Contractors who lay industrial floors need a compact ride-on laser screed that one seated operator drives through freshly placed concrete. It must spread the surplus, strike it off and compact the surface to a rotating laser's plane, leaving no wheel marks. The buyer keeps the machine for years, runs it daily and repairs it in his own workshop. Wear points must therefore be renewable with ordinary tools, and routine service must be reachable without stripping the machine.

It works in slurry, sun and rain, and is hosed down every evening. It must stop and hold itself when the operator leaves the seat or presses stop. The laser transmitter exists. The two receivers, 2 kg each, clamp to round masts 45 mm across. On the road the machine is strapped to a truck.

The maker builds small construction machinery. It cuts, forms, machines, welds, paints and assembles in house, and buys castings, forgings, mouldings, rubber, textiles, hydraulics and electronics from regular suppliers.

| Target | Limit |
|---|---|
| Yearly volume | 120 |
| Strip finished per pass | at least 2.2 m |
| Slab thickness, wheels on the base | 50 to 250 mm |
| Surface against laser plane | ±3 mm |
| Length, width, height | 3.2, 3.3, 3.0 m |
| Dry mass | 1,000 kg |
| Operator; concrete riding on the head | 100 kg; 50 kg |
| Travel speed | at least 0.8 m/s |
| Ramp, climb and hold | 25 % |
| Turning radius at the centreline | 1.6 m |
| One front wheel on a bump, all four bearing | 150 mm |
| Work without refilling or recharging | 3 h |
| Air temperature | up to 35 °C |
| Electrical supply | 12 V |
| Each lashing point | 5.5 kN at 45° |

# The design

## What the concrete and the ramp ask for

I size for 1,200 kg with operator, concrete, oil and fuel. A 25 % ramp then pulls with 1,200 × 9.81 × 0.243 = 2.9 kN. I assume 1.5 kN of working drag at the head, to be measured. In a 250 mm slab the wheels stand in concrete, so hub drives must stay above that level.

## Layouts weighed

| Choice | Taken | Loses, and why |
|---|---|---|
| Where the head sits | Close ahead of the front axle; the machine reverses and the head wipes out its tracks | Boom with 3 m reach: 228 kg of head and concrete × 3 m = 684 kg m, against 804 kg × 0.635 m = 511 kg m. It tips |
| Turning | Both axles steer | Front axle only: 0.485 + 1.27 / tan 33.3° = 2.4 m radius |
| Energy | 16.5 kW petrol engine and hydraulics | Battery: 10 kW × 3 h = 30 kWh, some 200 kg at 0.15 kWh/kg. The mass limit has no room |
| Height control | Two through-rod cylinders that also guide the head | Slim cylinders beside open slides: slurry splashes onto the slides |

## Wheels, brakes and steering

Four 310 cm³ motors drive 690 mm wheels directly. At 550 N m each they pull 4 × 550 / 0.345 = 6.4 kN, and 25 rpm gives 0.90 m/s. The motor plates end 270 mm above the base, 20 mm clear of the thickest slab. Spring brakes of 700 N m on the front motors hold 1,400 / 0.345 = 4.1 kN and close without charge pressure.

One 50/25 cylinder steers each axle through a 150 mm arm. At 100 bar its weaker stroke gives 14.7 kN × 123 mm = 1.8 kN m at the worst lock. Scrubbing the machine's whole weight on one axle needs 11.8 kN × 0.8 × 0.135 m = 1.3 kN m.

The front beam rocks ±8°, which is 1,240 × sin 8° = 173 mm between its wheels. Left free, it would leave a narrow triangle to stand on: beside the steps the tipping line is only 161 mm from the centreline. A sealed cylinder therefore locks it at rest and widens that to 525 mm.

## Keeping the head on the laser plane

Each column has a 63 mm bore and 45 mm rods on both sides of the piston. The area is 1,527 mm² both ways, so up and down respond alike. At 105 bar that is 16 kN, against about 1.1 kN of head and concrete a side. Rod stiffness sets the size, not lift. The drag bends each lower rod with 0.75 kN × 707 mm = 530 N m, or 60 MPa.

The upper rods carry the masts, so each receiver reads the column it governs. With one lift up and the other down, the feet spread by √(1,380² + 400²) − 1,380 = 57 mm. The left foot is pinned and the right one slotted to allow it.

Two 32/18 cylinders hold the head's pitch. At 95 bar their pulling side gives 10.5 kN × 183 mm = 1.9 kN m at the worst end of ±7°. The drag asks 1.5 kN × 865 mm = 1.3 kN m.

## Auger, plough, plate

In reverse the concrete meets auger, plough and plate in turn. Their edges step down by 3 mm each, so every tool has something to work on. Jack screws reset the plough by 6 mm either way as it wears.

The vibrator gives 2,000 N at 50 Hz. Eight isolators of 70 N/mm carry a plate of about 50 kg: √(560,000 / 50) / 2π = 17 Hz. About 13 % of the force, some 250 N, reaches the head. The isolators lie along the beam, so this force only shears them.

## Engine, oil and current

Full wheel torque at speed takes 5.8 kW and the auger 3.9 kW. At 0.7 efficiency that is 13.8 kW. A closed-circuit pump drives the wheels. An 8 cm³ gear pump delivers 29 L/min for the services, of which the auger takes 24. Load sensing holds its pressure 15 bar over the highest load. The cooler gives off 4 kW at 40 K, against some 3 kW of loss at a steady 10 kW and 4.1 kW at full load.

## Pieces at 120 a year

Volumes of 120 to 1,560 of a piece don't repay casting or press tools. Cut plate, tube and turned parts, welded in jigs, suit them, and a repair shop can weld them too.

| Family | Material | Process and what it asks |
|---|---|---|
| Rails, axle beams, crossbeam | S355 tube | Sawn square |
| Knuckles, pin lugs, cheeks | S355 plate | Laser or plasma cut; flat outlines |
| Kingpins | 42CrMo4 | Turned, preheated for welding |
| Pistons with their studs | 42CrMo4 | Turned from quenched and tempered bar |
| Hood and consoles | DC01, 2 mm | Laser cut, bent |
| Head beam, vibrating plate | S235 | Laser cut, bent; the beam in two halves to fit the sheet |
| Plough | S355, 5 mm | Laser cut, folded |
| Barrels | S355 | Bored, threaded, honed after welding |
| Lift and mast rods | Hardened shaft steel | Turned, ground; chromed outside |
| Valve manifold | Aluminium 6061-T6 | Milled, drilled |
| Canopy cover | Coated fabric | Cut and sewn by the supplier |

Engine, pumps, motors, short cylinders, valves, cooler, tyres, bearings, seals, seat, joysticks and receivers are bought.

## Hoses, leads and the stop circuit

Hoses to the axles, auger and pitch cylinders run between the rails, above the slurry; the lifts' hoses run through the consoles. Those to the head hang in long arches that lift and pitch don't stretch. Each coil is switched on its live side and earthed at the other, so a lead that chafes through to the frame moves nothing. Without current the brakes close, the axle locks and the lift valves hold.

## Assembly and repair

Frame and crossbeam are welded first. The crossbeam's discs are honed in line. Then come the oil tank, front axle, wheels, power unit, valves, housings and seat. The pitch stubs are pressed in and the columns go onto them, then the head on two pins, then masts and canopy. Shims at the columns take up welding error. Pivot bushes press out, and seven sleeves and both foot pins have grease nipples. The suction strainers come out through the right tank cover. Plough and vibrating plate unbolt; worn auger flights are cut off and new ones welded on. Engine and battery lie under the hood, filter, fuses and fuel cock behind screwed covers.

## Check against the brief

The model below doesn't yet have the larger fuel tank or the proof against rolling over that are asked for here. Both hold up its release, as do the open sums on the lift columns' studs.

| Target | Verdict |
|---|---|
| Strip | Met: 2.49 m, 2.2 asked |
| Slab | Met for 50 to 250 mm: the plate's edge rises to 299 mm and lowers past 50 |
| ±3 mm | To be tested on a trial slab, with compaction; the isolators alone give 1 mm for every 560 N under the plate, and may have to be stiffer |
| Size | Met within 3.2, 3.3 and 3.0 m: 2.88 m long with head down, pitched and rear wheels turned; 2.96 m wide; 2.69 m high |
| Mass | To be tested: the pieces add up to an estimated 982 kg |
| Operator, concrete | To be tested: seat mounting for 1,000 N; the lifts have 16 kN each, against 1.1 with the 50 kg on |
| Speed | Met: 0.90 m/s, 0.8 asked |
| Ramp | Force met: 6.4 kN to climb, 4.1 kN to hold, against 2.9; tyre grip to be tested with the head uphill, where the two braked wheels carry least. If they slide, the rear motors need brakes too |
| Radius | Met: 0.485 + 0.635 / tan 33.3° = 1.45 m from the least favourable wheel, 1.6 allowed |
| Bump | Met: 173 mm, 150 asked |
| 3 h | Missed at a steady 10 kW from the engine: at an assumed 0.47 L/kWh, 11 L last 2.3 h. Lighter work is to be tested. The tank must grow to 16 L: 3 × 10 × 0.47 = 14.1 L, and the rest for what the dip tube leaves, air above the fuel and a thirstier engine than assumed. On its present foot it would stand 16,000,000 / (172 × 182) = 511 mm high instead of 360, in the way of the lifts' hoses and with its cock above the side hatch. Where these go has to be worked out |
| 35 °C | To be tested: at full load the oil settles at 35 + 41 = 76 °C, and at 80 the auger stops. If heat under the covers uses that up, the cooler must grow |
| 12 V | Met: battery, charging coil and all loads run at 12 V |
| Stop and hold | An empty seat opens the coils' relay; the stop button cuts its supply and the ignition. Stopping distance is to be tested, the effect of a stuck relay to be worked out |
| Hosing down | To be tested: the controller's box is gasketed, but the consoles are slotted; if spray gets in, the fuse box needs a shield |
| Lashing | To be tested; two straps hold 2 × 5.5 × 0.707 = 7.8 kN, and 982 kg at 0.8 g needs 7.7. Oil and fuel use up that margin, so four rubber chocks come with each machine, to be set ahead of the front wheels and behind the rear ones; they are bought, packed loose and not in the model |
| 120 a year | Not shown: the processes suit it, but shop hours and cost are to be worked out |

Trade-offs I accept, apart from the rollover risk and the studs, which stay open:
- The head is wider than a normal truck bed. For such a truck it comes off at two pins, two hoses and two leads.
- The M30 studs between piston and rods are the columns' weak section. Some 330 N m can reach them, and a broken one drops the head. An M24 would see 450 MPa in its bare neck and rely on tight rod faces; the M30 sees 450 × (19.5 / 24.75)³ = 220 MPa, in 42CrMo4 of 650 MPa yield. Round the studs' 32 mm pilots the rods keep 6.5 mm of wall, which the same moment loads to 50 MPa. Notches, tightening and fatigue aren't in these sums and must be worked out before release; if the studs fall short, piston and rods must become one piece.
- With vibrator, fan and seven coils on, the machine draws about 30 A from a 26 A charging coil. The battery covers the rest: 4 A × 3 h = 12 Ah of its 45, made up while the vibrator is off.
- The tie rods suit axles that turn against each other; crabbing would scrub the tyres.
- The valves lie under the seat box, which four screws free; routine service doesn't touch them.
- The canopy gives shade, not rollover protection. Across a 25 % ramp the free axle lets the machine lean 14° + 8° = 22° before the axle's stops catch it; it would then go over only with its centre of gravity above 525 / tan 22° = 1,300 mm, higher than the seat cushion. A tilt test with the operator's weight and the head raised must bear that out; failing that, it needs a roll bar and a seat belt, which the 18 kg left by the mass limit may not cover.

design.py (build123d, millimetres) builds the pieces and their assembly, and ends with product, the parts list, where each made piece names the folder of its shop programs. Its other words: bodies: what moves as one, the first standing still; joins: how the copies of a body hold; joints: a tree, each at 0 in the pose drawn; stops: copies that meet at the end of a range; loops: pins that close a linkage; rolls: how it runs on the floor; cables: drawn only; order: each copy with the way it comes from, and how far; show: about six seconds of the product at work; along: threaded on before the wire is fixed; bends: pressed aside as the other moves; carries: the load of its use; yearly: how many are made in a year; spec: the ratings, loads, sizes and flows of such a product; drives: what moves each axis; tools: tool points with their payload. Part 1 of 7:

FILE: design.py
"""Ride-on laser concrete screed. x to the machine's right, y forward to the head, z up; origin on the floor under the rear axle."""

from functools import cache
from math import acos, asin, atan2, cos, degrees, hypot, radians, sin, sqrt, tan

from build123d import *


X, Y, Z = Vector(1, 0, 0), Vector(0, 1, 0), Vector(0, 0, 1)
SIDES = (1, -1)  # right, left
CUT = Mode.SUBTRACT
CLEAR = {3: 3.4, 4: 4.5, 5: 5.5, 6: 6.6, 8: 9, 10: 11, 12: 13.5, 14: 15.5, 16: 16.5, 20: 22}  # clearance holes
PITCH = {3: 0.5, 4: 0.7, 5: 0.8, 6: 1, 8: 1.25, 10: 1.5, 12: 1.75, 14: 2, 16: 2, 20: 2.5, 24: 3, 30: 3.5}  # coarse threads
G14, G12, G1, G114 = 13.16, 20.96, 33.25, 41.9  # ISO 228 pipe threads G1/4, G1/2, G1, G1 1/4
PLATE, WELD_PLAY = 12, 0.2
EDGE_BREAK = (0.2, 0.5)  # the cut edges of the large panels and plates, vents included, are brushed round so far; they are drawn square

# Wheels
WHEELBASE, REAR_TRACK, FRONT_TRACK = 1270, 780, 1240
TYRE_D, TYRE_W, TREAD_DEPTH, TREAD_BLOCKS, TYRE_GLUE = 690, 80, 9, 45, 0.2
HUB_Z = TYRE_D / 2
RIM_D, RIM_W, RIM_T, DISC_T, LIP_D = 560, 76, 3, 6, 6
WHEEL_BOLTS, WHEEL_PCD, CENTRE_D, CENTRE_T, HUB_D, HUB_L = 8, 190, 230, 6, 70, 38
WHEEL_HOLES = 6
FLANGE_HOLE, FLANGE_HOLES_PCD = 38, 160  # lighten the hub's flange between its bolts
TAPER_D, TAPER_L, TAPER, KEY_W, KEY_L, KEY_TOP, KEYWAY_TOP = 35, 36, 0.1, 6, 20, 19.3, 19.6  # the motor's 1:10 shaft
MOTOR_SQUARE, MOTOR_BOLTS, MOTOR_PILOT, MOTOR_FLANGE, MOTOR_L = 135, 104, 82.5, 18, 190
BRAKE_D, BRAKE_L = 126, 55  # the front motors' spring brake
GUARD_R, GUARD_W, GUARD_T, GUARD_WALL, GUARD_FROM, GUARD_TO = 360, 112, 2, 3, 70, 188

# Knuckles and axles; the first four are measured outward from the kingpin
WHEEL_OUT, MOTOR_OUT, HUB_OUT, GUARD_OUT = 135, 50, 104, 62
REAR_KING, FRONT_KING = REAR_TRACK / 2 - WHEEL_OUT, FRONT_TRACK / 2 - WHEEL_OUT
CORNERS = [(side, side * king, y) for king, y in ((REAR_KING, 0), (FRONT_KING, WHEELBASE)) for side in SIDES]
AXLES = [(REAR_KING, 0), (FRONT_KING, WHEELBASE)]
KNUCKLE_Z, KNUCKLE_T, KNUCKLE_HALF, GUSSET_T, STEER_ARM = 416, 20, 80, 8, 150
TIE_ARMS = [(34, -110), (-82, -126)]  # the tie rod's pin, rear and front: the arms aim at the middle of the machine, so the inner wheels steer further (Ackermann)
GUARD_SCREWS, GUARD_WASHER = [(-66, HUB_Z), (0, HUB_Z + 60)], 1.6  # the washers keep the tips off the motor's flange
AXLE_Z, AXLE_BOX, AXLE_END, EAR_T, ROCK = 520, (80, 80, 4), 30, 10, 8
PIVOT_D, PIVOT_FIT, BUSH_D, BUSH_L, SLEEVE_D, SLEEVE_L, THRUST_T, CAP_T = 35, 34.94, 39, 30, 50, 120, 2, 6
END_PLAY, BUSH_PRESS, CAP_THREAD = 0.3, 0.08, (24, 32)  # the cap screw's hole: tapped and drilled depth
JOURNAL_L = SLEEVE_L + 2 * THRUST_T + END_PLAY
SLEEVE_Z = AXLE_Z - SLEEVE_L / 2
KING_SPIGOT, KING_HOLE, KING_FILLET, KING_COLLAR = 30, 30.25, 1.5, SLEEVE_Z - THRUST_T - KNUCKLE_Z - KNUCKLE_T
THRUST_BORE, CAP_D, NIPPLE, NIPPLE_TAPPED, GUN_HOLE = 38, 52, 6, 8, 18  # grease nipples M6
HANGER_Y, FLAG_T, FLAG_BOLT = SLEEVE_L / 2 + THRUST_T + 0.5, 8, (0, 45)
EYE_BORE, EYE_W, LINK_GRIP, BALL_D, LINK_HOLE, LINK_SPACER = 20, 25, 26, 28, 20.5, 6
LINK_Z = KNUCKLE_Z + KNUCKLE_T + LINK_SPACER + LINK_GRIP / 2
ROD_END_L, TIE_END, TIE_D, TIE_WALL, TIE_THREAD, TIE_DRILLED = 78, 58, 30, 6, 30, 38
STEER_BASES, STEER_CLOSED, STEER_STROKE = (371, 349), 295, 140  # kingpin to the cylinder's fixed pin, rear and front; the stroke's ends are the locks
TIE_HALVES = [king + arm[0] for (king, _), arm in zip(AXLES, TIE_ARMS)]
LOCK_OFF, LOCK_LUG_W, LOCK_COIL = 32, 60, (70, 74)  # the axle lock's pins stand so far off rail and beam; its coil: from the fixed pin, and above it
SENSOR_PLUG = (110, 52)  # on the steering cylinder: from the fixed pin, and above it

# Frame
RAIL_BOX, RAIL_X, RAIL_Z, RAIL_FROM, RAIL_TO = (50, 100, 4), 115, 640, -300, 1700
RAIL_UNDER = RAIL_Z - RAIL_BOX[1] / 2
LOCK_BASE, LOCK_PIN = (-RAIL_X - RAIL_BOX[0] / 2 - LOCK_OFF, 650), (-355, AXLE_Z + AXLE_BOX[1] / 2 + LOCK_OFF)  # in x and z
MEMBER_BOX, MEMBER_Z = (40, 70, 3), 725
LONG_MEMBERS, SHORT_MEMBERS, FLOOR_MEMBER_Y, FLOOR_MEMBER_L = (290, 965), (-280, 1460, 1680), 1220, 780
BEARER_L = LONG_MEMBERS[0] - SHORT_MEMBERS[0] - MEMBER_BOX[0]
PAD_BOX, STOP_T = (50, 30, 3), 10
DECK_UNDER, DECK_T = MEMBER_Z + MEMBER_BOX[1] / 2, 3
DECK_Z = DECK_UNDER + DECK_T
FLOOR_HALF, FLOOR_FROM, FLOOR_TO, FLOOR_LIP, FLOOR_T, TREAD_T = 445, 985, 1460, 684, 3, 2
FLOOR_TAPER = 10  # it narrows toward the seat, to clear the mudguards at full lock on a rocked axle
FLOOR_NARROW = FLOOR_HALF - (FLOOR_TO - FLOOR_FROM) * tan(radians(FLOOR_TAPER))
ARM_X = FLOOR_HALF - PLATE
TREAD_SCREWS = [(s * x, y) for s in SIDES for x, y in ((335, 1025), (405, 1415))]
STEP_Y, STEP_Z, STEP_L, STEP_W, STEP_T, STEP_RIB_Y = 745, 402, 130, 110, 5, 760

# Body
BODY_HALF, BODY_REAR, BODY_FRONT, CORNER_R, RETURN_Y = 475, -305, 985, 40, -240
SKIRT_Z, SPLIT_Z, KNEE_Z, SHOULDER_Z, TOP_Z, TOP_HALF, TOP_REAR = 640, 920, 1140, 1268, 1355, 365, -200
SIDE_T, SKIN_T, SKIN_R = 3, 2, 3
INNER_HALF = BODY_HALF - SIDE_T
HOOD_FRONT, HOOP_FROM, HOOP_TO, HOUSING_FROM, CONSOLE_FROM, CONSOLE_X, CONSOLE_R = 219, 222, 268, 270, 506, 275, 25
HOUSING_TO = BODY_FRONT - SKIN_T
HOUSING_MID = (HOUSING_FROM + HOUSING_TO) / 2
SLOT_H, VENT_PITCH, VENT_W, VENT_Y, HOOD_VENT_W, HOOD_VENT_Y = 10, 23, 172, (452, 845), 268, 14
REAR_SLOT, REAR_SLOT_PITCH, REAR_ROW_PITCH = 97, 109, 24
HINGE_X, HINGE_Y, HINGE_OFF, HINGE_SCREWS, HINGE_ROW, HOOD_OPEN = 300, BODY_REAR - 6, 6, (-36, 0, 36), 18, 75
LATCH_Y, LATCH_Z, LATCH_OUT, LATCH_SCREWS, KEEPER_Z, KEEPER_SCREWS = 190, 868, 12, (885, 850), 935, (955, 970)
HANDLE_SPAN, HANDLE_Y, HANDLE_Z = 100, 182, 1090
PULL_W, PULL_T, PULL_Z, PULL_SCREWS = 92, 3, 1078, (-25, 25)
PULL_SCREW_Z = PULL_Z + 22
KEY_AT, CLIP_SCREWS = (-160, 862), [(566, 864), (566, 801)]
STRUT_BASE, STRUT_TOP, STRUT_PIN, STRUT_W, STRUT_GRIP = (140, 805), (-150, 980), 12, 18, 22
HATCH_AT, HATCH, HATCH_LAP, TAB_T, TAB_Y = (374, 900), (130, 200), 22, 6, 300
HATCH_SCREWS = [(HATCH_AT[0] + s * (HATCH[0] + HATCH_LAP) / 2, HATCH_AT[1] + t * HATCH[1] / 2) for s in SIDES for t in SIDES]
HOUSING_SCREWS, HOUSING_SCREW_X = (-165, 0, 165), CONSOLE_X - 18
GROMMET_D, WALL_GROMMETS, FRONT_GROMMET = 50, [(-40, 900), (0, 830), (40, 900)], (360, 1140)
WINDOW_X, WINDOW_TOP, BULKHEAD_HOLE, HOSE_HOLE = (160, 440), 985, (375, 1150), 40
# The left console has two bays, each with its own vents and cover: cooler and filter behind a wall, the fuel tank ahead of it
FUEL_WALL_Y, FUEL_WALL_HOLES, FUEL_HATCH_AT = 703, [FRONT_GROMMET, (425, 1172)], (845, 1176)
DOOR_AT, DOOR = (500, 1092), (356, 284)  # the cooler bay's opening, in y and z
DOOR_SCREWS = [(DOOR_AT[0] + s * (DOOR[0] + HATCH_LAP) / 2, DOOR_AT[1] + z) for s in SIDES for z in (-118, 0, 118)]
FUEL_HATCH_SCREWS = [(FUEL_HATCH_AT[0] + z - HATCH_AT[1], FUEL_HATCH_AT[1] + x - HATCH_AT[0]) for x, z in HATCH_SCREWS]
STICK_AT, STICK_SCREWS = [(380, 665), (-380, 610)], 52
STOP_AT, METER_AT, ROCKERS_AT = (-315, 545), (375, 915), [(x, y) for y in (780, 830) for x in (335, 375, 415)]
SEAT_Z, SEAT_FRONT, SEAT_BOX_T, SEAT_Y, SEAT_W, SEAT_TOP, SEAT_SCREWS = 1000, 834, 4, 560, 420, 1490, (300, 280)
SEAT_BOX_X, SEAT_BOX_UP, SEAT_BOX_FOOT = 250, 1027, 858

# Power unit, tanks and controls
MOUNT_H, CRANK_H, FOOT_T = 30, 133, 12
ENGINE_AT = Vector(-70, -45, DECK_Z + MOUNT_H + CRANK_H)
MOUNTS = [(x, s * 130) for x in (-265, 95) for s in SIDES]  # from the engine's output face
BELL_L, BELL_PCD, PUMP_L, SAE_B_BOLTS, SAE_B_PILOT, SAE_A_BOLTS, SAE_A_PILOT, CRANK_D, SPLINE_D = 120, 165.1, 200, 146, 101.6, 106.4, 82.55, 28.6, 22.2
TAILPIPE, CRANK_IN, CRANK_OUT, JAW_FROM, JAW_SCREWS = (80, -180), 220, 70, 20, [(20, CRANK_D), (75, SPLINE_D)]
SILENCER_D, SILENCER_Y, SILENCER_Z, SHIELD_GAP, SHIELD_T, SHIELD_SCREWS = 130, (-200, 130), 190, 17, 2, (-155, 85)
SHIELD_X = TAILPIPE[0] + SILENCER_D / 2 + SHIELD_GAP
TANK_FROM, TANK_TO, TANK_UNDER, TANK_TOP, TANK_T, TANK_END_T = 440, 700, 385, 575, 2, 6
TANK_GAP = 2  # at each end, between tank and side plate; washers fill what is left of it
TANK_HALF = INNER_HALF - TANK_GAP - TANK_END_T
TANK_BOLTS, COVER_AT, COVER_D, COVER_PCD, COVER_T, GASKET_T, COVER_BORE = [(488, 640), (714, 640)], (600, 485), 156, 136, 5, 2, 116
GASKET_SET, BONDED_T = 0.8 * GASKET_T, 1  # the gasket as squeezed, and the seals under the screws
LEAK_PORT, LEAK_HOLE, DRAIN_AT, DIP_D, DIP_WALL, DIP_GAP = (360, 480), (162, 110), (300, 570), 10, 1.5, 8
SUCTIONS, FILTER_AT, FILTER_D, FILTER_TOP, SOCKET, SOCKET_UP = [(175, 480), (215, 560)], (-412, 632), 90, 820, (52, 20), 12
DROP_L, DROP_BORE, LEAK_BORE, STRAINER, STRAINER_NUT, STRAINER_ON = 120, 25, 15, (70, 60), 15, 14  # both suctions and the case drain end under the oil
NECK_D, NECK_WALL, OIL_NECK, OIL_NECK_TOP = 50, 2, (-190, 668), 820
FUEL_AT, FUEL_W, FUEL_L, FUEL_H, FUEL_FOOT, FUEL_NECK, FUEL_OUTLET, FUEL_NECK_TOP = (-375, 826), 176, 186, 360, 3, (-40, 60), (-50, -40), 1368
FUEL_TOP = DECK_Z + FUEL_FOOT + FUEL_H
OIL_NECK_L, FUEL_NECK_L = OIL_NECK_TOP - TANK_TOP + 10, FUEL_NECK_TOP - FUEL_TOP + 5
FUEL_SCREWS = [(s * 60, t * (FUEL_L / 2 + 14)) for s in SIDES for t in SIDES]
FUEL_DRAIN, FUEL_DRAIN_D, COCK_H = (0, -FUEL_L / 2 - 13), 14, 22  # spilt fuel runs out through foot and deck
BATTERY_AT, BATTERY, POSTS, STRAP_T, TRAY_T = (290, -216), (129, 238, 205), [(-42, s * 90) for s in SIDES], 2, 4
STRAP_SCREW, STRAP_DRAW = BATTERY[1] / 2 + 22, 2  # the clamps' feet stand so far off the tray, for the bolts to draw them onto the battery
STRAP_Z = TRAY_T + STRAP_DRAW
FUSE_AT, FUSE_SPAN, COOLER_AT, COOLER_SPAN = (375, 790), 150, (-425, 438), 230
COOLER, COOLER_FOOT, COOLER_DUCT, COOLER_PORTS = (200, 270), 60, 20, (226, 296)  # its core, its stand, the duct to the vents; outlet and inlet above the deck
RELIEF_AT, RELIEF_SPAN, DIVIDER_AT, DIVIDER_SPAN, DIVIDER_X, DIVIDER_ROW = (238, 170), 90, (0, 213), 310, (18, 54), 18
COIL_TOP, BYPASS_AT, BRAKE_IN, BRAKE_OUT = 138, (-60, -20), (70, -45, 41), 36  # the divider's bypass valve, and its tee for the brakes
MANIFOLD_AT, MANIFOLD, VALVES, VALVE_PITCH, MANIFOLD_SPAN = (0, 395), (360, 100, 90), 6, 50, 334
VALVE_X = [(k - (VALVES - 1) / 2) * VALVE_PITCH for k in range(VALVES)]
VALVE_SCREWS = [(s * x, y) for s in SIDES for x, y in ((15.5, 20.25), (16.25, -20.25))]  # ISO 4401-03, as are the pin and the ports
VALVE_PIN, VALVE_PORT, VALVE_AB, VALVE_PT = (-16.25, -12.75), 6, (7.55, -9.95), (10.4, -1.25)
GALLERY_D, GALLERY_Y, GALLERY_Z, GALLERY_SLANT, SERVICE_Z, SPOT_FACE, SPOT_D, END_FACE = 19, 18, 20, 15, (38, 72), 1, 20, 38
MODULE_H, VALVE_H, VALVE_PLUG_Z, ADAPTER_L, SENSOR_L = 40, 42, 57, 55, 24
SENSE_D, SENSE_Y, SENSE_PORT = 6, -78, (-30, 0, 58)  # the load-sense pipe, where it runs behind the modules, and its port on the relief valve
BOX_AT, BOX, BOX_RIM, BOX_SPAN, FOAM_T, FOAM_SET = (0, 745), (250, 140, 80), (290, 160), 324, 3, 2
BOARD, BOARD_T, STANDOFF_D, STANDOFF_H, CLINCH_D = (220, 120), 1.6, 4.2, 10, 5.4
BOARD_HOLES = [(x, s * (BOARD[1] / 2 - 5)) for x in (5 - BOARD[0] / 2, 0, BOARD[0] / 2 - 5) for s in SIDES]
VALVE_PLUGS = [(x, 44) for x in (-41, -22.5, -7.5, 7.5, 22.5, 37.5)]  # the first also takes the oil sensor
BYPASS_PLUG, PUMP_PLUG, RELIEF_PLUG, LOCK_PLUG, SUPPLY_PLUG, SWITCH_PLUG, SEAT_PLUG = (-92, 44), (-75, 44), (-58, 44), (52, 44), (88, 44), (56, -10), (-88, -6)
STICK_PLUGS, SENSOR_PLUGS = [(49, 12), (-88, -28)], [(x, -26) for x in (-12.5, 0, 12.5)]  # the sensors: the head's bus, rear steering, front steering
LID_SCREWS, LID_Z = [(s * (BOX[0] / 2 + 12), t * 45) for s in SIDES for t in SIDES], BOX[2] + SKIN_T + FOAM_SET
ENTRY, ENTRY_Z, ENTRY_PITCH, ENTRY_ROWS, SEAT_LEAD = (112, 36), 50, 12.5, (42, 58), (-37.5, 645)
ENTRY_LEADS = [(5, 5, 5, 6, 6, 6, 5, 5, 5), (6, 5, 5, 6, 5, 5, 6, 8, 9)]  # the leads' diameters, lower and upper row from the left
HOSE_WAYS = [(0, 552, 180, 164), (*DIVIDER_AT, 150, 76)]  # openings in the deck: x, y, width, length

# Canopy
POST_X, POST_Y, POST_D, POST_WALL, SOCKET_D, SOCKET_FROM, SOCKET_TO, POST_BOLT_Z = 493, 245, 30, 3, 36, 1075, 1210, 1180
SOCKET_WALL, POST_HOLE, BAR_D, BAR_HOLE, BAR_Z, BAR_IN = 2.5, 8.5, 20, 20.25, 1630, 4
ROOF_Z, ROOF_FALL, ROOF_BOX, ROOF_FROM, ROOF_TO = 2645, 2, (30, 30, 1.5), -75, 1145
ROOF_HALF, ROOF_INNER = POST_X + ROOF_BOX[0] / 2, POST_X - ROOF_BOX[0] / 2
POST_L = ROOF_Z - ROOF_BOX[1] / cos(radians(ROOF_FALL)) - SOCKET_FROM
BOWS, BOW_D, BOW_WALL, BOW_R, BOW_ANGLE = (330, 740), 20, 1.5, 1600, 14
BOW_SHIN, BOW_FOOT_R = 40, 50  # beyond a short straight each end is bent level, to butt squarely on the roof's side
BOW_FOOT = ROOF_INNER - (BOW_R + BOW_FOOT_R) * sin(radians(BOW_ANGLE)) - BOW_SHIN * cos(radians(BOW_ANGLE))
BOW_RISE = (BOW_R + BOW_FOOT_R) * (1 - cos(radians(BOW_ANGLE))) + BOW_SHIN * sin(radians(BOW_ANGLE)) - ROOF_BOX[1] / 2 + BOW_D / 2
CLOTH_SCREWS, END_SCREWS, CLOTH_PILOT = (-560, -100, 560), (-300, 300), 3.3  # from the middle of each roof side and end
BRACE_T, BRACE_L, BRACE_H, CLOTH_T, SCALLOP_H = 5, 350, 115, 1, 85

# Crossbeam, columns and masts
CROSS_Y, CROSS_Z, TUBE_D, TUBE_WALL, STUB_D, STUB_IN, TILT = 1800, 915, 102, 4, 40, 110, 7
SEAT_IN, STUB_PRESS, STUB_COLLAR = 70, 0.06, 4  # each pitch stub is pressed into two discs that are honed in line after welding
COLUMN_X, COLUMN_Y, BARREL_D, BARREL_BORE, BARREL_Z, BARREL_L = 690, 1910, 76, 63, 760, 610
ROD_D, ROD_FIT = 45, 44.94
PIVOT_X = COLUMN_X - SLEEVE_L / 2
CROSS_HALF = PIVOT_X - THRUST_T - STUB_COLLAR
LASH_X, LASH_SPAN, LASH_H, LASH_D, LASH_R = 455, 100, 34, 16, 24
LASH_Y = -235  # the rear pair, under the rails
GLAND_THREAD, GLAND_PITCH, GLAND_IN, GLAND_FLANGE, GLAND_NOSE, NOSE_D = 68, 2, 80, 12, 10, 59
ROD_BUSH_D, ROD_BUSH_L, ROD_BUSH_END = 50, 40, 3  # the bush lies at the gland's outer end, close behind the seal
MOUTH_D, MOUTH_L, SPIGOT_L, SPIGOT_END_D = 64, 76, 50, 57  # the barrel's mouths are wider than its bore, so the piston's seal passes the upper port untouched
SEAL_CORD, SEAL_GROOVE, SEAL_ROOT, STATIC_SEAL_Z, ROD_SEAL_Z, WIPER = 3.5, 4.15, 58.4, -42, 9, (53, 6)
CUP_ROOT, CUP_GROOVE, CUP_W = 53, 6, 5.5  # ISO 5597 rod seal 45 x 53
PISTON_D, PISTON_SEAL_ROOT, PISTON_SEAL_W, GUIDE_ROOT, GUIDE_GROOVE, GUIDE_W, GUIDE_Z = 62.4, 52, 4, 60, 6, 5.6, 9  # ISO 7425-1 seal, and guide rings
PISTON_L, PISTON_Z, STUD_D, STUD_L, MAST_ROD_L, ROD_TAPPED, ROD_DRILLED = 50, 1140, 30, 42, 585, 48, 58
PILOT_D, PILOT_FIT, PILOT_L, ROD_TIP_D, ROD_CONE = 32, 31.97, 10, 43, 4
LIFT_TIP_L, MAST_TIP_L, TOMMY_HOLE = 46, 18, (8, 9)  # the rods' thinner ends; the hole for a tommy bar: across, and from the end
LIFT = (BARREL_Z + GLAND_IN - PISTON_Z, BARREL_Z + BARREL_L - GLAND_IN - PISTON_Z - PISTON_L)
PORTS_Z, PORT_D, BOSS_D, BOSS_L, BOSS_IN = (GLAND_IN + 6, BARREL_L - GLAND_IN + 12), 12.2, 22, 22, 4
SHROUD_D, SHROUD_L, BOOT_GRIP, BOOT_CUFF, BOOT_L, BOOT_FOLDS = 63, 103, 25, (62.4, 68), 36, 3
COLLAR, COLLAR_Z, COLLAR_BOLTS, COLLAR_THREAD = (90, 110, 25), (815, 970), 84, (16, 21)
COLLAR_SHIM, TIE_SHIM = 1, 3  # each is picked at assembly, in steps of 0.5, to fill what welding has left
CHEEK_GAP = COLLAR[0] + 2 * COLLAR_SHIM
CHEEK_X = COLUMN_X - CHEEK_GAP / 2 - PLATE
TIE_X = CHEEK_X - TIE_SHIM
TIE_AT, TIE_TUBE_D, TIE_TUBE_WALL, TIE_BOLTS, LUG_T, LUG_X = (2002, 815), 57, 8, 92, 10, 13.5
TILT_X, TILT_BASE, TILT_PIN = 400, (1765, 722), (TIE_AT[0], 745)
TEE_AT, TEE, TEE_PORTS, TEE_SCREWS = (25, 1682), (60, 50, 30), (-12.5, 12.5), [(s * 32, -42) for s in SIDES]
JUNCTION_AT, JUNCTION_SPAN, JUNCTION_H, JUNCTION_PLUGS = (-130, 1630), 104, 34, (-30, -10, 10, 30)
BURST_BLOCK, BURST_Z, BURST_PORTS, BURST_SCREWS, BURST_PAD_T = (44, 120, 30), 1215, (-20, 15), [(s * 14, s * 42) for s in SIDES], 10  # the valve block on each barrel's inner side
MAST_AHEAD, MAST_D, MAST_WALL, MAST_Z, MAST_TOP, RECEIVER_Z = 120, 45, 2.5, 1680, 2265, 1770
CLAMP, CLAMP_Z, CLAMP_BACK, CLAMP_SCREWS, CLAMP_SLIT, CLAMP_PLAY = (60, 220, 20), (1705, 1743), 50, (-36, 156), 6, 0.04

# Head
BEAM_HALF, BEAM_REAR, BEAM_FRONT, BEAM_Z, BEAM_T, BEAM_LIP, BEAM_WALL = 1320, 1820, 2034, 440, 4, 395, 336
RIBS, RIB_T, RIB_H, BEAM_END_T = (-960, -300, 0, 300, 960), 8, 20, 6
FOOT_PLATE, FOOT_OUT, FOOT_BOLTS, FOOT_Z, FOOT_PIN, FOOT_SLOT, FOOT_GAP = (196, 130, 10), 20, (168, 100), 495, 25, 60, ROD_TIP_D / 2 + 1
ROD_UNDER, NIPPLE_DEPTH = 28, 6  # the lower rod ends so far under the foot pin
LIFT_ROD_L = PISTON_Z - FOOT_Z + ROD_UNDER
# In reverse the concrete meets auger, plough and plate, and each edge lies 3 under the one before
PLOUGH_T, PLOUGH_R, PLOUGH_TOP, PLOUGH_KINK, PLOUGH_EDGE, PLOUGH_LEAN = 5, 8, 425, 272, 202, 20
PLOUGH_FACE, PLOUGH_WING, WING_RISE, WING_FLANGE = BEAM_FRONT - BEAM_T - PLOUGH_T, 160, 42, 30
PLOUGH_BOLTS, PLOUGH_BOLT_Z, PLOUGH_SET = [180 + 360 * k for k in range(4)], 380, 6  # slots let the edge be set so far up or down
JACKS, JACK_Y, JACK_TOP, JACK_L, JACK_LUG_Z = (80, 1290), 2008, 505, 110, 400
# The isolators lie along the beam, so that the vibrator's force only shears them, and fore and aft of the plate's centre of mass, so that it hangs level
ISOLATOR_D, ISOLATOR_L, ISOLATOR_STUD, ISOLATOR_AT, BRACKET_T, RIB_FRONT = 60, 35, 10, [(2124, 294), (2246, 266)], 10, 28
BRACKETS = [x + RIB_T / 2 for x in RIBS[-2:]]  # on the ribs' outer faces
ISOLATORS = [x + BRACKET_T + ISOLATOR_L for x in BRACKETS]  # where they meet the plate's ribs
PAN_HALF, PAN_T, PAN_R, PAN_TOP, PAN_EDGE, PAN_RISE, PAN_FROM, PAN_TO, PAN_LIP, PAN_ROOM = 1245, 3, 6, 400, 199, 13, 2076, 2330, 25, 12
PAN_SLOPE = degrees(atan2(PAN_RISE, PAN_TO - PAN_FROM))
CELL_H, CELL_SHORT, CELL_T = 45, 24, 2  # a cover closes the plate to a box: its height at the wall, how far it ends before the heel, its sheet
VIBRATOR_Y, VIBRATOR_H, VIBRATOR_BOLTS, VIBRATOR_PAD, PAN_RIB_T = 125, 68, (70, 140), (110, 176), 5
STOOL_BOX, PILLOW_H, PILLOW_BOLTS, PILLOW_SLOT, PILLOW_FOOT, INSERT_W, BEARING_PAD_T, SHIM_T = (50, 90, 4), 47.6, 127, (17, 20), 18, 43, 8, 2  # UCP207
AUGER_Z, PILLOWS = BEAM_Z - BEAM_T - STOOL_BOX[1] - SHIM_T - PILLOW_H, (1280, -1165)
AUGER_ENDS, AUGER_WALL = (PILLOWS[0] - 35, PILLOWS[1] + 35), 3
FLIGHT, FLIGHT_PITCH, FLIGHTS, FLIGHT_FROM = (40, 5), 180, 13, -1125
FLIGHT_R = TUBE_D / 2 + FLIGHT[0] / 2 + 0.1
JOURNAL_NECK = STUB_IN + 35 - INSERT_W / 2
COUPLING_X, COUPLING_L, COUPLING_D, COUPLING_HUB, COUPLING_SCREW_AT, AUGER_SHAFT, AUGER_FIT = -1318, 114, 80, 45, 18, 25, 24.96  # jaw coupling of size 38
DRIVE_JOURNAL_L = PILLOWS[1] + INSERT_W / 2 - (COUPLING_X + COUPLING_L - COUPLING_HUB + 2)
JOURNAL_KEY, JOURNAL_SEAT, JOURNAL_KEY_AT = (10, 8, 32), 5, DRIVE_JOURNAL_L - 21  # DIN 6885 A: width, height, length; the seat's depth and its middle
STOOL_L, IDLE_JOURNAL_L = PILLOW_BOLTS + 35, INSERT_W + 8
SENSOR_X, SENSOR_SPAN = 150, 70


def swung(point, about, angle):
    """A point of a plane, turned about another."""
    u, v, a = point[0] - about[0], point[1] - about[1], radians(angle)
    return about[0] + u * cos(a) - v * sin(a), about[1] + u * sin(a) + v * cos(a)


def reach(base, pin, about, angles):
    """Pin-to-pin lengths of a cylinder: closed, as drawn, and open."""
    closed, opened = sorted(hypot(*(p - b for p, b in zip(swung(pin, about, a), base))) for a in angles)
    return closed, hypot(pin[0] - base[0], pin[1] - base[1]), opened


def included(a, b, opposite):
    """The angle between two sides of a triangle."""
    return degrees(acos((a * a + b * b - opposite * opposite) / (2 * a * b)))


def steering_locks(base):
    """The right knuckle's angles with the cylinder open and closed."""
    return [degrees(atan2(base, STEER_ARM)) - included(STEER_ARM, hypot(base, STEER_ARM), length) for length in (STEER_CLOSED + STEER_STROKE, STEER_CLOSED)]


def tie_linkage(king, arm, angle):
    """With the right knuckle at that angle: the left knuckle's angle, and the tie rod's against the right knuckle."""
    x, y = swung((king + arm[0], arm[1]), (king, 0), angle)
    left = degrees(atan2(y, x + king) - atan2(arm[1], -arm[0])) - included(hypot(x + king, y), hypot(*arm), 2 * (king + arm[0]))
    u, v = swung((-king - arm[0], arm[1]), (-king, 0), left)
    return left, degrees(atan2(y - v, x - u)) - angle


STEER_REACH = [(STEER_CLOSED, base, STEER_CLOSED + STEER_STROKE) for base in STEER_BASES]
TILT_REACH = reach(TILT_BASE, TILT_PIN, (CROSS_Y, CROSS_Z), (-TILT, TILT))
LOCK_REACH = reach(LOCK_BASE, LOCK_PIN, (0, AXLE_Z), (-ROCK - 1, ROCK + 1))
STRUT_REACH = reach(STRUT_BASE, STRUT_TOP, (HINGE_Y, SPLIT_Z), (-3, HOOD_OPEN))


# ---------------------------------------------------------------- sketches and features


def outline(*corners):
    """A flat shape through (u, v) or (u, v, radius) corners."""
    if sum(a[0] * b[1] - b[0] * a[1] for a, b in zip(corners, corners[1:] + corners[:1])) < 0:
        corners = corners[::-1]
    with BuildSketch() as shape:
        Polygon(*[c[:2] for c in corners], align=None)
        for radius in sorted({c[2] for c in corners if len(c) > 2 and c[2]}):
            places = [c[:2] for c in corners if c[2:] == (radius,)]
            fillet([v for v in shape.vertices() if any(hypot(v.X - x, v.Y - y) < 1e-5 for x, y in places)], radius)
    return shape.sketch


def folded(thickness, radius, *points):
    """Section of bent sheet. The points run along one face, the metal lies to their left; a third number is that bend's own inside radius."""
    at = [Vector(p[:2]) for p in points]
    left = [Z.cross((b - a).normalized()) for a, b in zip(at, at[1:])]
    near, far = [], []
    for k, p in enumerate(at):
        before, after = left[max(k - 1, 0)], left[min(k, len(left) - 1)]
        q = p + (before + after) * (thickness / (1 + before.dot(after)))
        inside = points[k][2] if len(points[k]) > 2 else radius
        turn = before.cross(after).Z
        radii = (0, 0) if abs(turn) < 1e-9 else (inside + thickness, inside) if turn > 0 else (inside, inside + thickness)
        near.append((p.X, p.Y, radii[0]))
        far.append((q.X, q.Y, radii[1]))
    return outline(*near, *far[::-1])


def slots(places, height=SLOT_H):
    """Round-ended slots, each (u, v, length)."""
    with BuildSketch() as shape:
        for length in sorted({p[2] for p in places}):
            with Locations([p[:2] for p in places if p[2] == length]):
                SlotOverall(length, height)
    return shape.sketch


def brick_vent(centre, top, width, rows, count, pitch=VENT_PITCH, web=12):
    """Rows of slots, every second one shifted by half a slot."""
    step, start = (width + web) / count, centre - (width + web) / 2
    marks = ([k * step for k in range(count + 1)], [0, *((k + 0.5) * step for k in range(count)), count * step])
    return slots([(start + (a + b) / 2, top - row * pitch, round(b - a - web, 3)) for row in range(rows) for a, b in zip(marks[row % 2], marks[row % 2][1:])])


def boss(d, way, length, *starts, mode=Mode.ADD):
    """Round bars that run from each start along way."""
    with Locations([Location(Plane(start, z_dir=way)) for start in starts]):
        Cylinder(d / 2, length, align=(Align.CENTER, Align.CENTER, Align.MIN), mode=mode)


def holes(d, way, depth, *starts):
    boss(d, way, depth, *starts, mode=CUT)


def block(x, y, z, radius=0, about=Plane.XY, mode=Mode.ADD):
    """A block between two x, two y and two z; radius rounds its corners as seen on the plane."""
    u, v, w = {0: (y, z, x), 1: (x, z, (-y[1], -y[0])), 2: (x, y, z)}[[abs(c) > 0.5 for c in about.z_dir].index(True)]
    extrude(about.offset(w[0]) * outline((u[0], v[0], radius), (u[1], v[0], radius), (u[1], v[1], radius), (u[0], v[1], radius)), w[1] - w[0], mode=mode)


def turned(*corners, mode=Mode.ADD):
    """A body of revolution about z through (radius, z) corners."""
    revolve(Plane.XZ * outline(*corners), Axis.Z, mode=mode)


def hexagon(flats, z, height):
    with BuildSketch(Plane.XY.offset(z)) as shape:
        RegularPolygon(flats / 2, 6, major_radius=False)
    extrude(shape.sketch, height)


def half(size):
    return -size / 2, size / 2


def grid(width, length):
    return [(s * width / 2, t * length / 2) for s in SIDES for t in SIDES]


def ring_of(count, pcd, start=0):
    return [swung((pcd / 2, 0), (0, 0), start + k * 360 / count) for k in range(count)]


def box_tube(section, length):
    """Cold-formed box tube along z, centred."""
    w, h, wall = section
    with BuildPart() as part:
        with BuildSketch():
            RectangleRounded(w, h, 2 * wall)
            RectangleRounded(w - 2 * wall, h - 2 * wall, wall, mode=CUT)
        extrude(amount=length / 2, both=True)
    return part.part


def round_tube(d, wall, length):
    """Tube or ring that stands on z = 0."""
    with BuildPart() as part:
        with BuildSketch():
            Circle(d / 2)
            Circle(d / 2 - wall, mode=CUT)
        extrude(amount=length)
    return part.part


def ring(bore, d, length):
    return round_tube(d, (d - bore) / 2, length)


def flat_plate(thickness, corners, *bores):
    """Plate on z = 0 with its outline and its holes, each (d, [places])."""
    with BuildPart() as part:
        extrude(outline(*corners), thickness)
        for d, places in bores:
            holes(d, Z, thickness, *places)
    return part.part


def oblong(width, length, radius):
    return [(-width / 2, -length / 2, radius), (width / 2, -length / 2, radius), (width / 2, length / 2, radius), (-width / 2, length / 2, radius)]


def disc(d, thickness, *bores):
    with BuildPart() as part:
        boss(d, Z, thickness, (0, 0))
        for bore, places in bores:
            holes(bore, Z, thickness, *places)
    return part.part


# ---------------------------------------------------------------- frame


def make_rail():
    return box_tube(RAIL_BOX, RAIL_TO - RAIL_FROM)


def make_long_member():
    return box_tube(MEMBER_BOX, 2 * INNER_HALF)


def make_short_member():
    return box_tube(MEMBER_BOX, 2 * ARM_X)


def make_floor_member():
    return box_tube(MEMBER_BOX, FLOOR_MEMBER_L)


def make_deck_bearer():
    return box_tube(MEMBER_BOX, BEARER_L)


def make_axle_pad():
    return box_tube(PAD_BOX, AXLE_BOX[0])


def make_rock_stop():
    return flat_plate(STOP_T, oblong(RAIL_BOX[0], 60, 3))


def make_axle_hanger():
    edge, top = RAIL_X + RAIL_BOX[0] / 2, RAIL_UNDER - AXLE_Z
    return flat_plate(PLATE, [(-edge, top), (-edge, top - 20, 6), (0, -52, 42), (edge, top - 20, 6), (edge, top)], (PIVOT_D + 0.2, [(0, 0)]), (10, [FLAG_BOLT]))


def pair(at, span, along=X):
    return [(at[0] + s * along.X * span / 2, at[1] + s * along.Y * span / 2) for s in SIDES]


# Screws into the deck: where each stands, and the thickness that it holds down
DECK_SCREWS = (
    [((s * HOUSING_SCREW_X, HOUSING_MID + y), SKIN_T) for s in SIDES for y in HOUSING_SCREWS]
    + [((FUEL_AT[0] + x, FUEL_AT[1] + y), FUEL_FOOT) for x, y in FUEL_SCREWS]
    + [(p, STRAP_Z + STRAP_T) for p in pair(BATTERY_AT, 2 * STRAP_SCREW)]
    + [(p, SKIN_T) for p in pair(BOX_AT, BOX_SPAN)]
    + [(p, 4) for p in pair(FUSE_AT, FUSE_SPAN) + pair(COOLER_AT, COOLER_SPAN, Y) + pair(RELIEF_AT, RELIEF_SPAN) + pair(DIVIDER_AT, DIVIDER_SPAN)]
    + [((s * SEAT_BOX_X, SEAT_BOX_FOOT), SEAT_BOX_T) for s in SIDES]
)
MANIFOLD_SCREWS = [(s * MANIFOLD_SPAN / 2, s * 39) for s in SIDES]
DECK_NUTS = [p for p, _ in DECK_SCREWS] + [(MANIFOLD_AT[0] + x, MANIFOLD_AT[1] + y) for x, y in MANIFOLD_SCREWS]
MOUNT_SPOTS = [(ENGINE_AT.X + x, ENGINE_AT.Y + y) for x, y in MOUNTS]
TEE_SPOTS, JUNCTION_SPOTS = [(TEE_AT[0] + x, TEE_AT[1] + y) for x, y in TEE_SCREWS], pair(JUNCTION_AT, JUNCTION_SPAN)


def make_deck():
    rear, radius = BODY_REAR + SIDE_T, CORNER_R - SIDE_T
    with BuildPart() as part:
        extrude(outline((-INNER_HALF, rear, radius), (INNER_HALF, rear, radius), (INNER_HALF, BODY_FRONT), (-INNER_HALF, BODY_FRONT)), DECK_T)
        for x, y, width, length in HOSE_WAYS:
            block((x - width / 2, x + width / 2), (y - length / 2, y + length / 2), (0, DECK_T), 25, mode=CUT)
        holes(NECK_D + 6, Z, DECK_T, OIL_NECK, (ENGINE_AT.X + TAILPIPE[0], ENGINE_AT.Y + TAILPIPE[1]))
        holes(HOSE_HOLE, Z, DECK_T, SUCTIONS[0], LEAK_HOLE)
        holes(GROMMET_D, Z, DECK_T, SUCTIONS[1])
        holes(FUEL_DRAIN_D, Z, DECK_T, Vector(FUEL_AT) + Vector(FUEL_DRAIN))
        holes(FILTER_D + 4, Z, DECK_T, FILTER_AT)
        holes(CLEAR[10], Z, DECK_T, *MOUNT_SPOTS)
        holes(CLEAR[8], Z, DECK_T, *DECK_NUTS)
    return part.part


@cache
def make_left_side_plate():
    """Drawn in the machine's y and z."""
    edge = [(RETURN_Y, SPLIT_Z), (RETURN_Y, SKIRT_Z), (-130, 738, 220), (195, 738, 110), (402, 332, 15), (612, 332, 15), (660, 388, 15), (822, 388, 20), (880, 615, 60), (955, 698, 20), (BODY_FRONT, 698), (BODY_FRONT, SPLIT_Z)]
    with BuildPart() as part:
        extrude(outline(*edge), SIDE_T)
        extrude(brick_vent(HOOD_VENT_Y, 896, HOOD_VENT_W - 16, 3, 3, 21), SIDE_T, mode=CUT)
        extrude(brick_vent(VENT_Y[0], 896, VENT_W, 6, 2), SIDE_T, mode=CUT)
        extrude(brick_vent(VENT_Y[1], 896, VENT_W, 6, 2), SIDE_T, mode=CUT)
        block((688, 702), (790, 875), (0, SIDE_T), 5, mode=CUT)
        holes(COVER_D + 6, Z, SIDE_T, COVER_AT)
        holes(CLEAR[10], Z, SIDE_T, *TANK_BOLTS)
        holes(CLEAR[5], Z, SIDE_T, *[(LATCH_Y, z) for z in LATCH_SCREWS])
    return part.part


def make_right_side_plate():
    with BuildPart() as part:
        add(make_left_side_plate())
        holes(19, Z, SIDE_T, KEY_AT)
        holes(CLEAR[5], Z, SIDE_T, *CLIP_SCREWS)  # for the clips of the main leads
    return part.part


def make_strut_pad():
    """Spreads a gas spring stud's load into the sheet."""
    return flat_plate(PLATE, [(-48, -22, 8), (90, -22, 8), (90, 22, 8), (-48, 22, 8)], (8, [(0, 0)]))


def make_step_rib():
    """Drawn in the machine's x and z."""
    return flat_plate(STEP_T, [(INNER_HALF, STEP_Z - 7), (INNER_HALF, DECK_UNDER), (INNER_HALF - 70, DECK_UNDER), (INNER_HALF - 30, STEP_Z + 60), (INNER_HALF - 20, STEP_Z - 7, 5)])


def make_housing_tab():
    return flat_plate(TAB_T, oblong(30, 44, 5))


def make_rear_skirt():
    with BuildPart() as part:
        extrude(folded(SIDE_T, CORNER_R - SIDE_T, (-BODY_HALF, RETURN_Y), (-BODY_HALF, BODY_REAR), (BODY_HALF, BODY_REAR), (BODY_HALF, RETURN_Y)), SPLIT_Z - SKIRT_Z)
        holes(CLEAR[5], Y, SIDE_T, *[(s * HINGE_X + x, BODY_REAR, SPLIT_Z - SKIRT_Z - HINGE_ROW) for s in SIDES for x in HINGE_SCREWS])
    return part.part


BODY_SECTION = [(BODY_HALF, SPLIT_Z), (BODY_HALF, SHOULDER_Z), (TOP_HALF, TOP_Z), (-TOP_HALF, TOP_Z), (-BODY_HALF, SHOULDER_Z), (-BODY_HALF, SPLIT_Z)]


def make_hoop():
    with BuildPart() as part:
        extrude(Plane.XZ * folded(SIDE_T, SIDE_T, *BODY_SECTION), HOOP_TO - HOOP_FROM)
    return part.part


def make_bulkhead():
    inset = SIDE_T * tan(atan2(TOP_Z - SHOULDER_Z, BODY_HALF - TOP_HALF) / 2), SIDE_T * tan(atan2(BODY_HALF - TOP_HALF, TOP_Z - SHOULDER_Z) / 2)
    right = [(INNER_HALF, DECK_Z), (INNER_HALF, SHOULDER_Z - inset[1], 6), (TOP_HALF - inset[0], TOP_Z - SIDE_T, 6)]
    with BuildPart() as part:
        extrude(outline(*right, *[(-c[0], *c[1:]) for c in right[::-1]]), SIDE_T)
        block(WINDOW_X, (DECK_UNDER - 30, WINDOW_TOP), (0, SIDE_T), 15, mode=CUT)
        for s in SIDES:
            holes(HOSE_HOLE, Z, SIDE_T, (s * BULKHEAD_HOLE[0], BULKHEAD_HOLE[1]))
        holes(CLEAR[6], Z, SIDE_T, *[(s * SEAT_BOX_X, SEAT_BOX_UP) for s in SIDES])
    return part.part


def make_step():
    with BuildPart() as part:
        extrude(Plane.XZ * folded(STEP_T, 8, (0, 45), (0, 0), (STEP_W, 0)), STEP_L / 2, both=True)
        extrude(slots([(68, y, 55) for y in (-36, 0, 36)], 14), STEP_T, mode=CUT)
    return part.part


def make_floor():
    top, flange, setback = DECK_UNDER + FLOOR_T, 16, 3
    length = (FLOOR_TO - FLOOR_FROM) / cos(radians(FLOOR_TAPER)) - setback
    lip = Pos(FLOOR_HALF, FLOOR_TO) * Rot(0, 0, -FLOOR_TAPER) * Pos(0, -setback)
    front, rear = [tuple((lip * Pos(-flange, y)).position)[:2] for y in (0, -length)]
    with BuildPart() as part:
        extrude(lip * (Plane.XZ * folded(FLOOR_T, FLOOR_T, (0, FLOOR_LIP), (0, top), (-flange, top))), length)
        extrude(Plane.XY.offset(DECK_UNDER) * outline((0, FLOOR_FROM), (rear[0] - 10, FLOOR_FROM), rear, front, (0, front[1])), FLOOR_T)
        mirror(about=Plane.YZ)
        holes(CLEAR[6], Z, FLOOR_T, *[(x, y, DECK_UNDER) for x, y in TREAD_SCREWS])
    return part.part


def make_tread_plate():
    edge, front = FLOOR_NARROW - 8, FLOOR_HALF - 8
    with BuildPart() as part:
        extrude(outline((-edge, FLOOR_FROM + 5, 10), (edge, FLOOR_FROM + 5, 10), (front, FLOOR_TO - 5, 10), (-front, FLOOR_TO - 5, 10)), TREAD_T)
        extrude(brick_vent(0, FLOOR_TO - 75, 2 * edge - 50, 7, 7, 55, 35), TREAD_T, mode=CUT)
        holes(CLEAR[6], Z, TREAD_T, *TREAD_SCREWS)
    return part.part


def make_arm_deck():
    with BuildPart() as part:
        block((-ARM_X, ARM_X), (FLOOR_TO, RAIL_TO), (0, FLOOR_T))
        extrude(slots([(0, 1570, 170), *[(s * 330, 1520, 90) for s in SIDES]], 64), FLOOR_T, mode=CUT)
        holes(CLEAR[8], Z, FLOOR_T, *TEE_SPOTS)
        holes(CLEAR[6], Z, FLOOR_T, *JUNCTION_SPOTS)
    return part.part


def make_arm_plate():
    under = MEMBER_Z - MEMBER_BOX[1] / 2 - 6
    edge = [(FLOOR_TO + 2, under), (1725, under, 10), (1765, 815, 50), (1866, 862, 30), (1866, 981, 60), (1725, 981, 60), (1690, 790, 40), (FLOOR_TO + 2, 778, 6)]
    return flat_plate(PLATE, edge, (TUBE_D + 2 * WELD_PLAY, [(CROSS_Y, CROSS_Z)]))


def make_crossbeam():
    return round_tube(TUBE_D, TUBE_WALL, 2 * CROSS_HALF)


def make_lashing_eye():
    """Bent rod in the xz plane, its ends on z = 0."""
    with BuildPart() as part:
        with BuildLine(Plane.XZ) as path:
            FilletPolyline((-LASH_SPAN / 2, 0), (-LASH_SPAN / 2, LASH_H), (LASH_SPAN / 2, LASH_H), (LASH_SPAN / 2, 0), radius=LASH_R)
        with BuildSketch(Plane(path.line @ 0, z_dir=path.line % 0)):
            Circle(LASH_D / 2)
        sweep()
    return part.part


def tube_disc(bore):
    return disc(TUBE_D - 2 * TUBE_WALL - 2 * WELD_PLAY, PLATE, (bore, [(0, 0)]))


def make_tube_disc():
    return tube_disc(STUB_D)


def stub_profile(neck, length):
    """A shaft end that is welded into a tube; its shoulder lies on z = 0."""
    return [(0, -neck), (STUB_D / 2 - 1, -neck), (STUB_D / 2, 1 - neck), (STUB_D / 2, 0), (PIVOT_FIT / 2, 0), (PIVOT_FIT / 2, length - 1), (PIVOT_FIT / 2 - 1, length), (0, length)]


def cap_thread(z):
    """The M12 hole for a cap screw in the end of a 35 mm pin."""
    holes(12, -Z, CAP_THREAD[0], (0, 0, z))
    holes(10.2, -Z, CAP_THREAD[1], (0, 0, z))


STUB_FOOT, STUB_R = -STUB_COLLAR - SEAT_IN - 2, (STUB_D + STUB_PRESS) / 2
PITCH_STUB_PROFILE = [(0, STUB_FOOT), (STUB_R - 0.6, STUB_FOOT), (STUB_R, STUB_FOOT + 2), (STUB_R, -STUB_COLLAR), (CAP_D / 2, -STUB_COLLAR), (CAP_D / 2, 0), (PIVOT_FIT / 2, 0, KING_FILLET), (PIVOT_FIT / 2, JOURNAL_L - 1), (PIVOT_FIT / 2 - 1, JOURNAL_L), (0, JOURNAL_L)]


def make_pitch_stub():
    """Pressed in up to its collar; the thrust washer lies on z = 0."""
    with BuildPart() as part:
        turned(*PITCH_STUB_PROFILE)
        cap_thread(JOURNAL_L)
    return part.part


def make_base_lug():
    y, z = TILT_BASE
    return flat_plate(LUG_T, [(RAIL_TO, z - 26), (y + 22, z - 22, 21), (y + 22, z + 22, 21), (RAIL_TO, z + 30)], (EYE_BORE + 0.2, [TILT_BASE]))

# ---------------------------------------------------------------- axles and steering


def make_rear_axle_beam():
    return box_tube(AXLE_BOX, 2 * (REAR_KING - AXLE_END))


def make_front_axle_beam():
    with BuildPart() as part:
        add(box_tube(AXLE_BOX, 2 * (FRONT_KING - AXLE_END)))
        holes(SLEEVE_D, X, AXLE_BOX[0], (-AXLE_BOX[0] / 2, 0, 0))
        holes(GUN_HOLE, Y, AXLE_BOX[2], (0, -AXLE_BOX[1] / 2, 0))  # lets a grease gun reach the rock pin's nipple
    return part.part


def make_axle_ear():
    return flat_plate(EAR_T, [(-90, -26, 5), (36, -38, 34), (36, 38, 34), (-90, 26, 5)], (SLEEVE_D + WELD_PLAY, [(0, 0)]))


SLEEVE_PROFILE = [(BUSH_D / 2 + 0.5, 0), (SLEEVE_D / 2, 0), (SLEEVE_D / 2, SLEEVE_L), (BUSH_D / 2 + 0.5, SLEEVE_L), (BUSH_D / 2, SLEEVE_L - 0.5), (BUSH_D / 2, 0.5)]


def make_pivot_sleeve():
    """The room between its two bushes is kept full of grease, which works out at both ends and keeps the slurry out."""
    with BuildPart() as part:
        turned(*SLEEVE_PROFILE)
        holes(NIPPLE, X, SLEEVE_D / 2, (0, 0, SLEEVE_L / 2))
    return part.part


def make_end_cap():
    return disc(CAP_D, CAP_T, (CLEAR[12], [(0, 0)]))


def make_cylinder_lug():
    return flat_plate(PLATE, [(-46, -25, 6), (46, -25, 6), (46, 50, 60), (26, STEER_ARM + 28, 24), (-26, STEER_ARM + 28, 24), (-46, 50, 60)], (LINK_HOLE, [(0, STEER_ARM)]))


def make_lock_lug():
    """Drawn about the pin, its foot toward -y."""
    return flat_plate(LUG_T, [(-LOCK_LUG_W / 2, -LOCK_OFF), (LOCK_LUG_W / 2, -LOCK_OFF), (20, 22, 21), (-20, 22, 21)], (EYE_BORE + 0.2, [(0, 0)]))


ROCK_GRIP = 2 * (HANGER_Y + PLATE)
ROCK_PIN_PROFILE = [(0, -FLAG_T - 5), (PIVOT_FIT / 2 - 1, -FLAG_T - 5), (PIVOT_FIT / 2, -FLAG_T - 4), (PIVOT_FIT / 2, ROCK_GRIP - 1), (PIVOT_FIT / 2 - 1, ROCK_GRIP), (0, ROCK_GRIP)]


def make_rock_pin():
    with BuildPart() as part:
        turned(*ROCK_PIN_PROFILE)
        cap_thread(ROCK_GRIP)
    return part.part


def make_pin_flag():
    """Keeps the rock pin from turning in the hangers."""
    top = FLAG_BOLT[1] + 15
    return flat_plate(FLAG_T, [(-32, -28, 26), (32, -28, 26), (15, top, 14), (-15, top, 14)], (PIVOT_FIT + WELD_PLAY, [(0, 0)]), (CLEAR[10], [FLAG_BOLT]))


KING_FOOT = -KING_COLLAR - KNUCKLE_T
KINGPIN_PROFILE = [(0, KING_FOOT), (KING_SPIGOT / 2 - 1, KING_FOOT), (KING_SPIGOT / 2, KING_FOOT + 1), (KING_SPIGOT / 2, -KING_COLLAR), (CAP_D / 2, -KING_COLLAR), (CAP_D / 2, 0), (PIVOT_FIT / 2, 0, KING_FILLET), (PIVOT_FIT / 2, JOURNAL_L - 1), (PIVOT_FIT / 2 - 1, JOURNAL_L), (0, JOURNAL_L)]


def make_kingpin():
    with BuildPart() as part:
        turned(*KINGPIN_PROFILE)
        cap_thread(JOURNAL_L)
    return part.part


def knuckle_plate(arm, *tail):
    """x points outward and y forward; on the left it is turned over. tail is the outline of the tie rod's arm."""
    edge, tip = GUARD_OUT - 2, STEER_ARM + 28
    nose = [(edge, KNUCKLE_HALF, 6), (26, tip, 24), (-26, tip, 24), (-40, KNUCKLE_HALF, 30)]
    return flat_plate(KNUCKLE_T, [*nose, *tail], (KING_HOLE, [(0, 0)]), (LINK_HOLE, [(0, STEER_ARM), arm]))


def make_knuckle_plate():
    u, v = TIE_ARMS[0]
    return knuckle_plate((u, v), (-40, -KNUCKLE_HALF - 6, 20), (u - 20, v - 28, 24), (GUARD_OUT - 2, v - 28, 24))


def make_front_knuckle_plate():
    u, v = TIE_ARMS[1]
    return knuckle_plate((u, v), (-40, -20, 30), (u - 37, v - 9, 24), (u + 6, v - 38, 24), (0, -KNUCKLE_HALF - 4, 30), (GUARD_OUT - 2, -KNUCKLE_HALF - 4, 6))


def make_motor_plate():
    top = KNUCKLE_Z - HUB_Z
    edge = [(-KNUCKLE_HALF, -75, 20), (KNUCKLE_HALF, -75, 20), (KNUCKLE_HALF, top), (-KNUCKLE_HALF, top)]
    return flat_plate(PLATE, edge, (MOTOR_PILOT + 0.3, [(0, 0)]), (12, grid(MOTOR_BOLTS, MOTOR_BOLTS)), (8, sorted({(s * y, z - HUB_Z) for s in SIDES for y, z in GUARD_SCREWS})))


def make_knuckle_gusset():
    return flat_plate(GUSSET_T, [(MOTOR_OUT, 0), (-30, 0), (-30, -12, 4), (MOTOR_OUT - 12, -110, 4), (MOTOR_OUT, -110)])


# Hexagon-headed shoulder pins: across flats, head height, shank, grip, thread, its length
CLEVIS_PIN = (30, 8, EYE_BORE - 0.1, 2 * (LUG_X + LUG_T) + 0.5, 16, 26)
FOOT_PIVOT = (36, 8, FOOT_PIN - 0.04, 2 * (FOOT_GAP + PLATE) + 0.5, 16, 26)
STRUT_STUD = (17, 5, STRUT_PIN - 0.1, STRUT_GRIP, 8, 11)
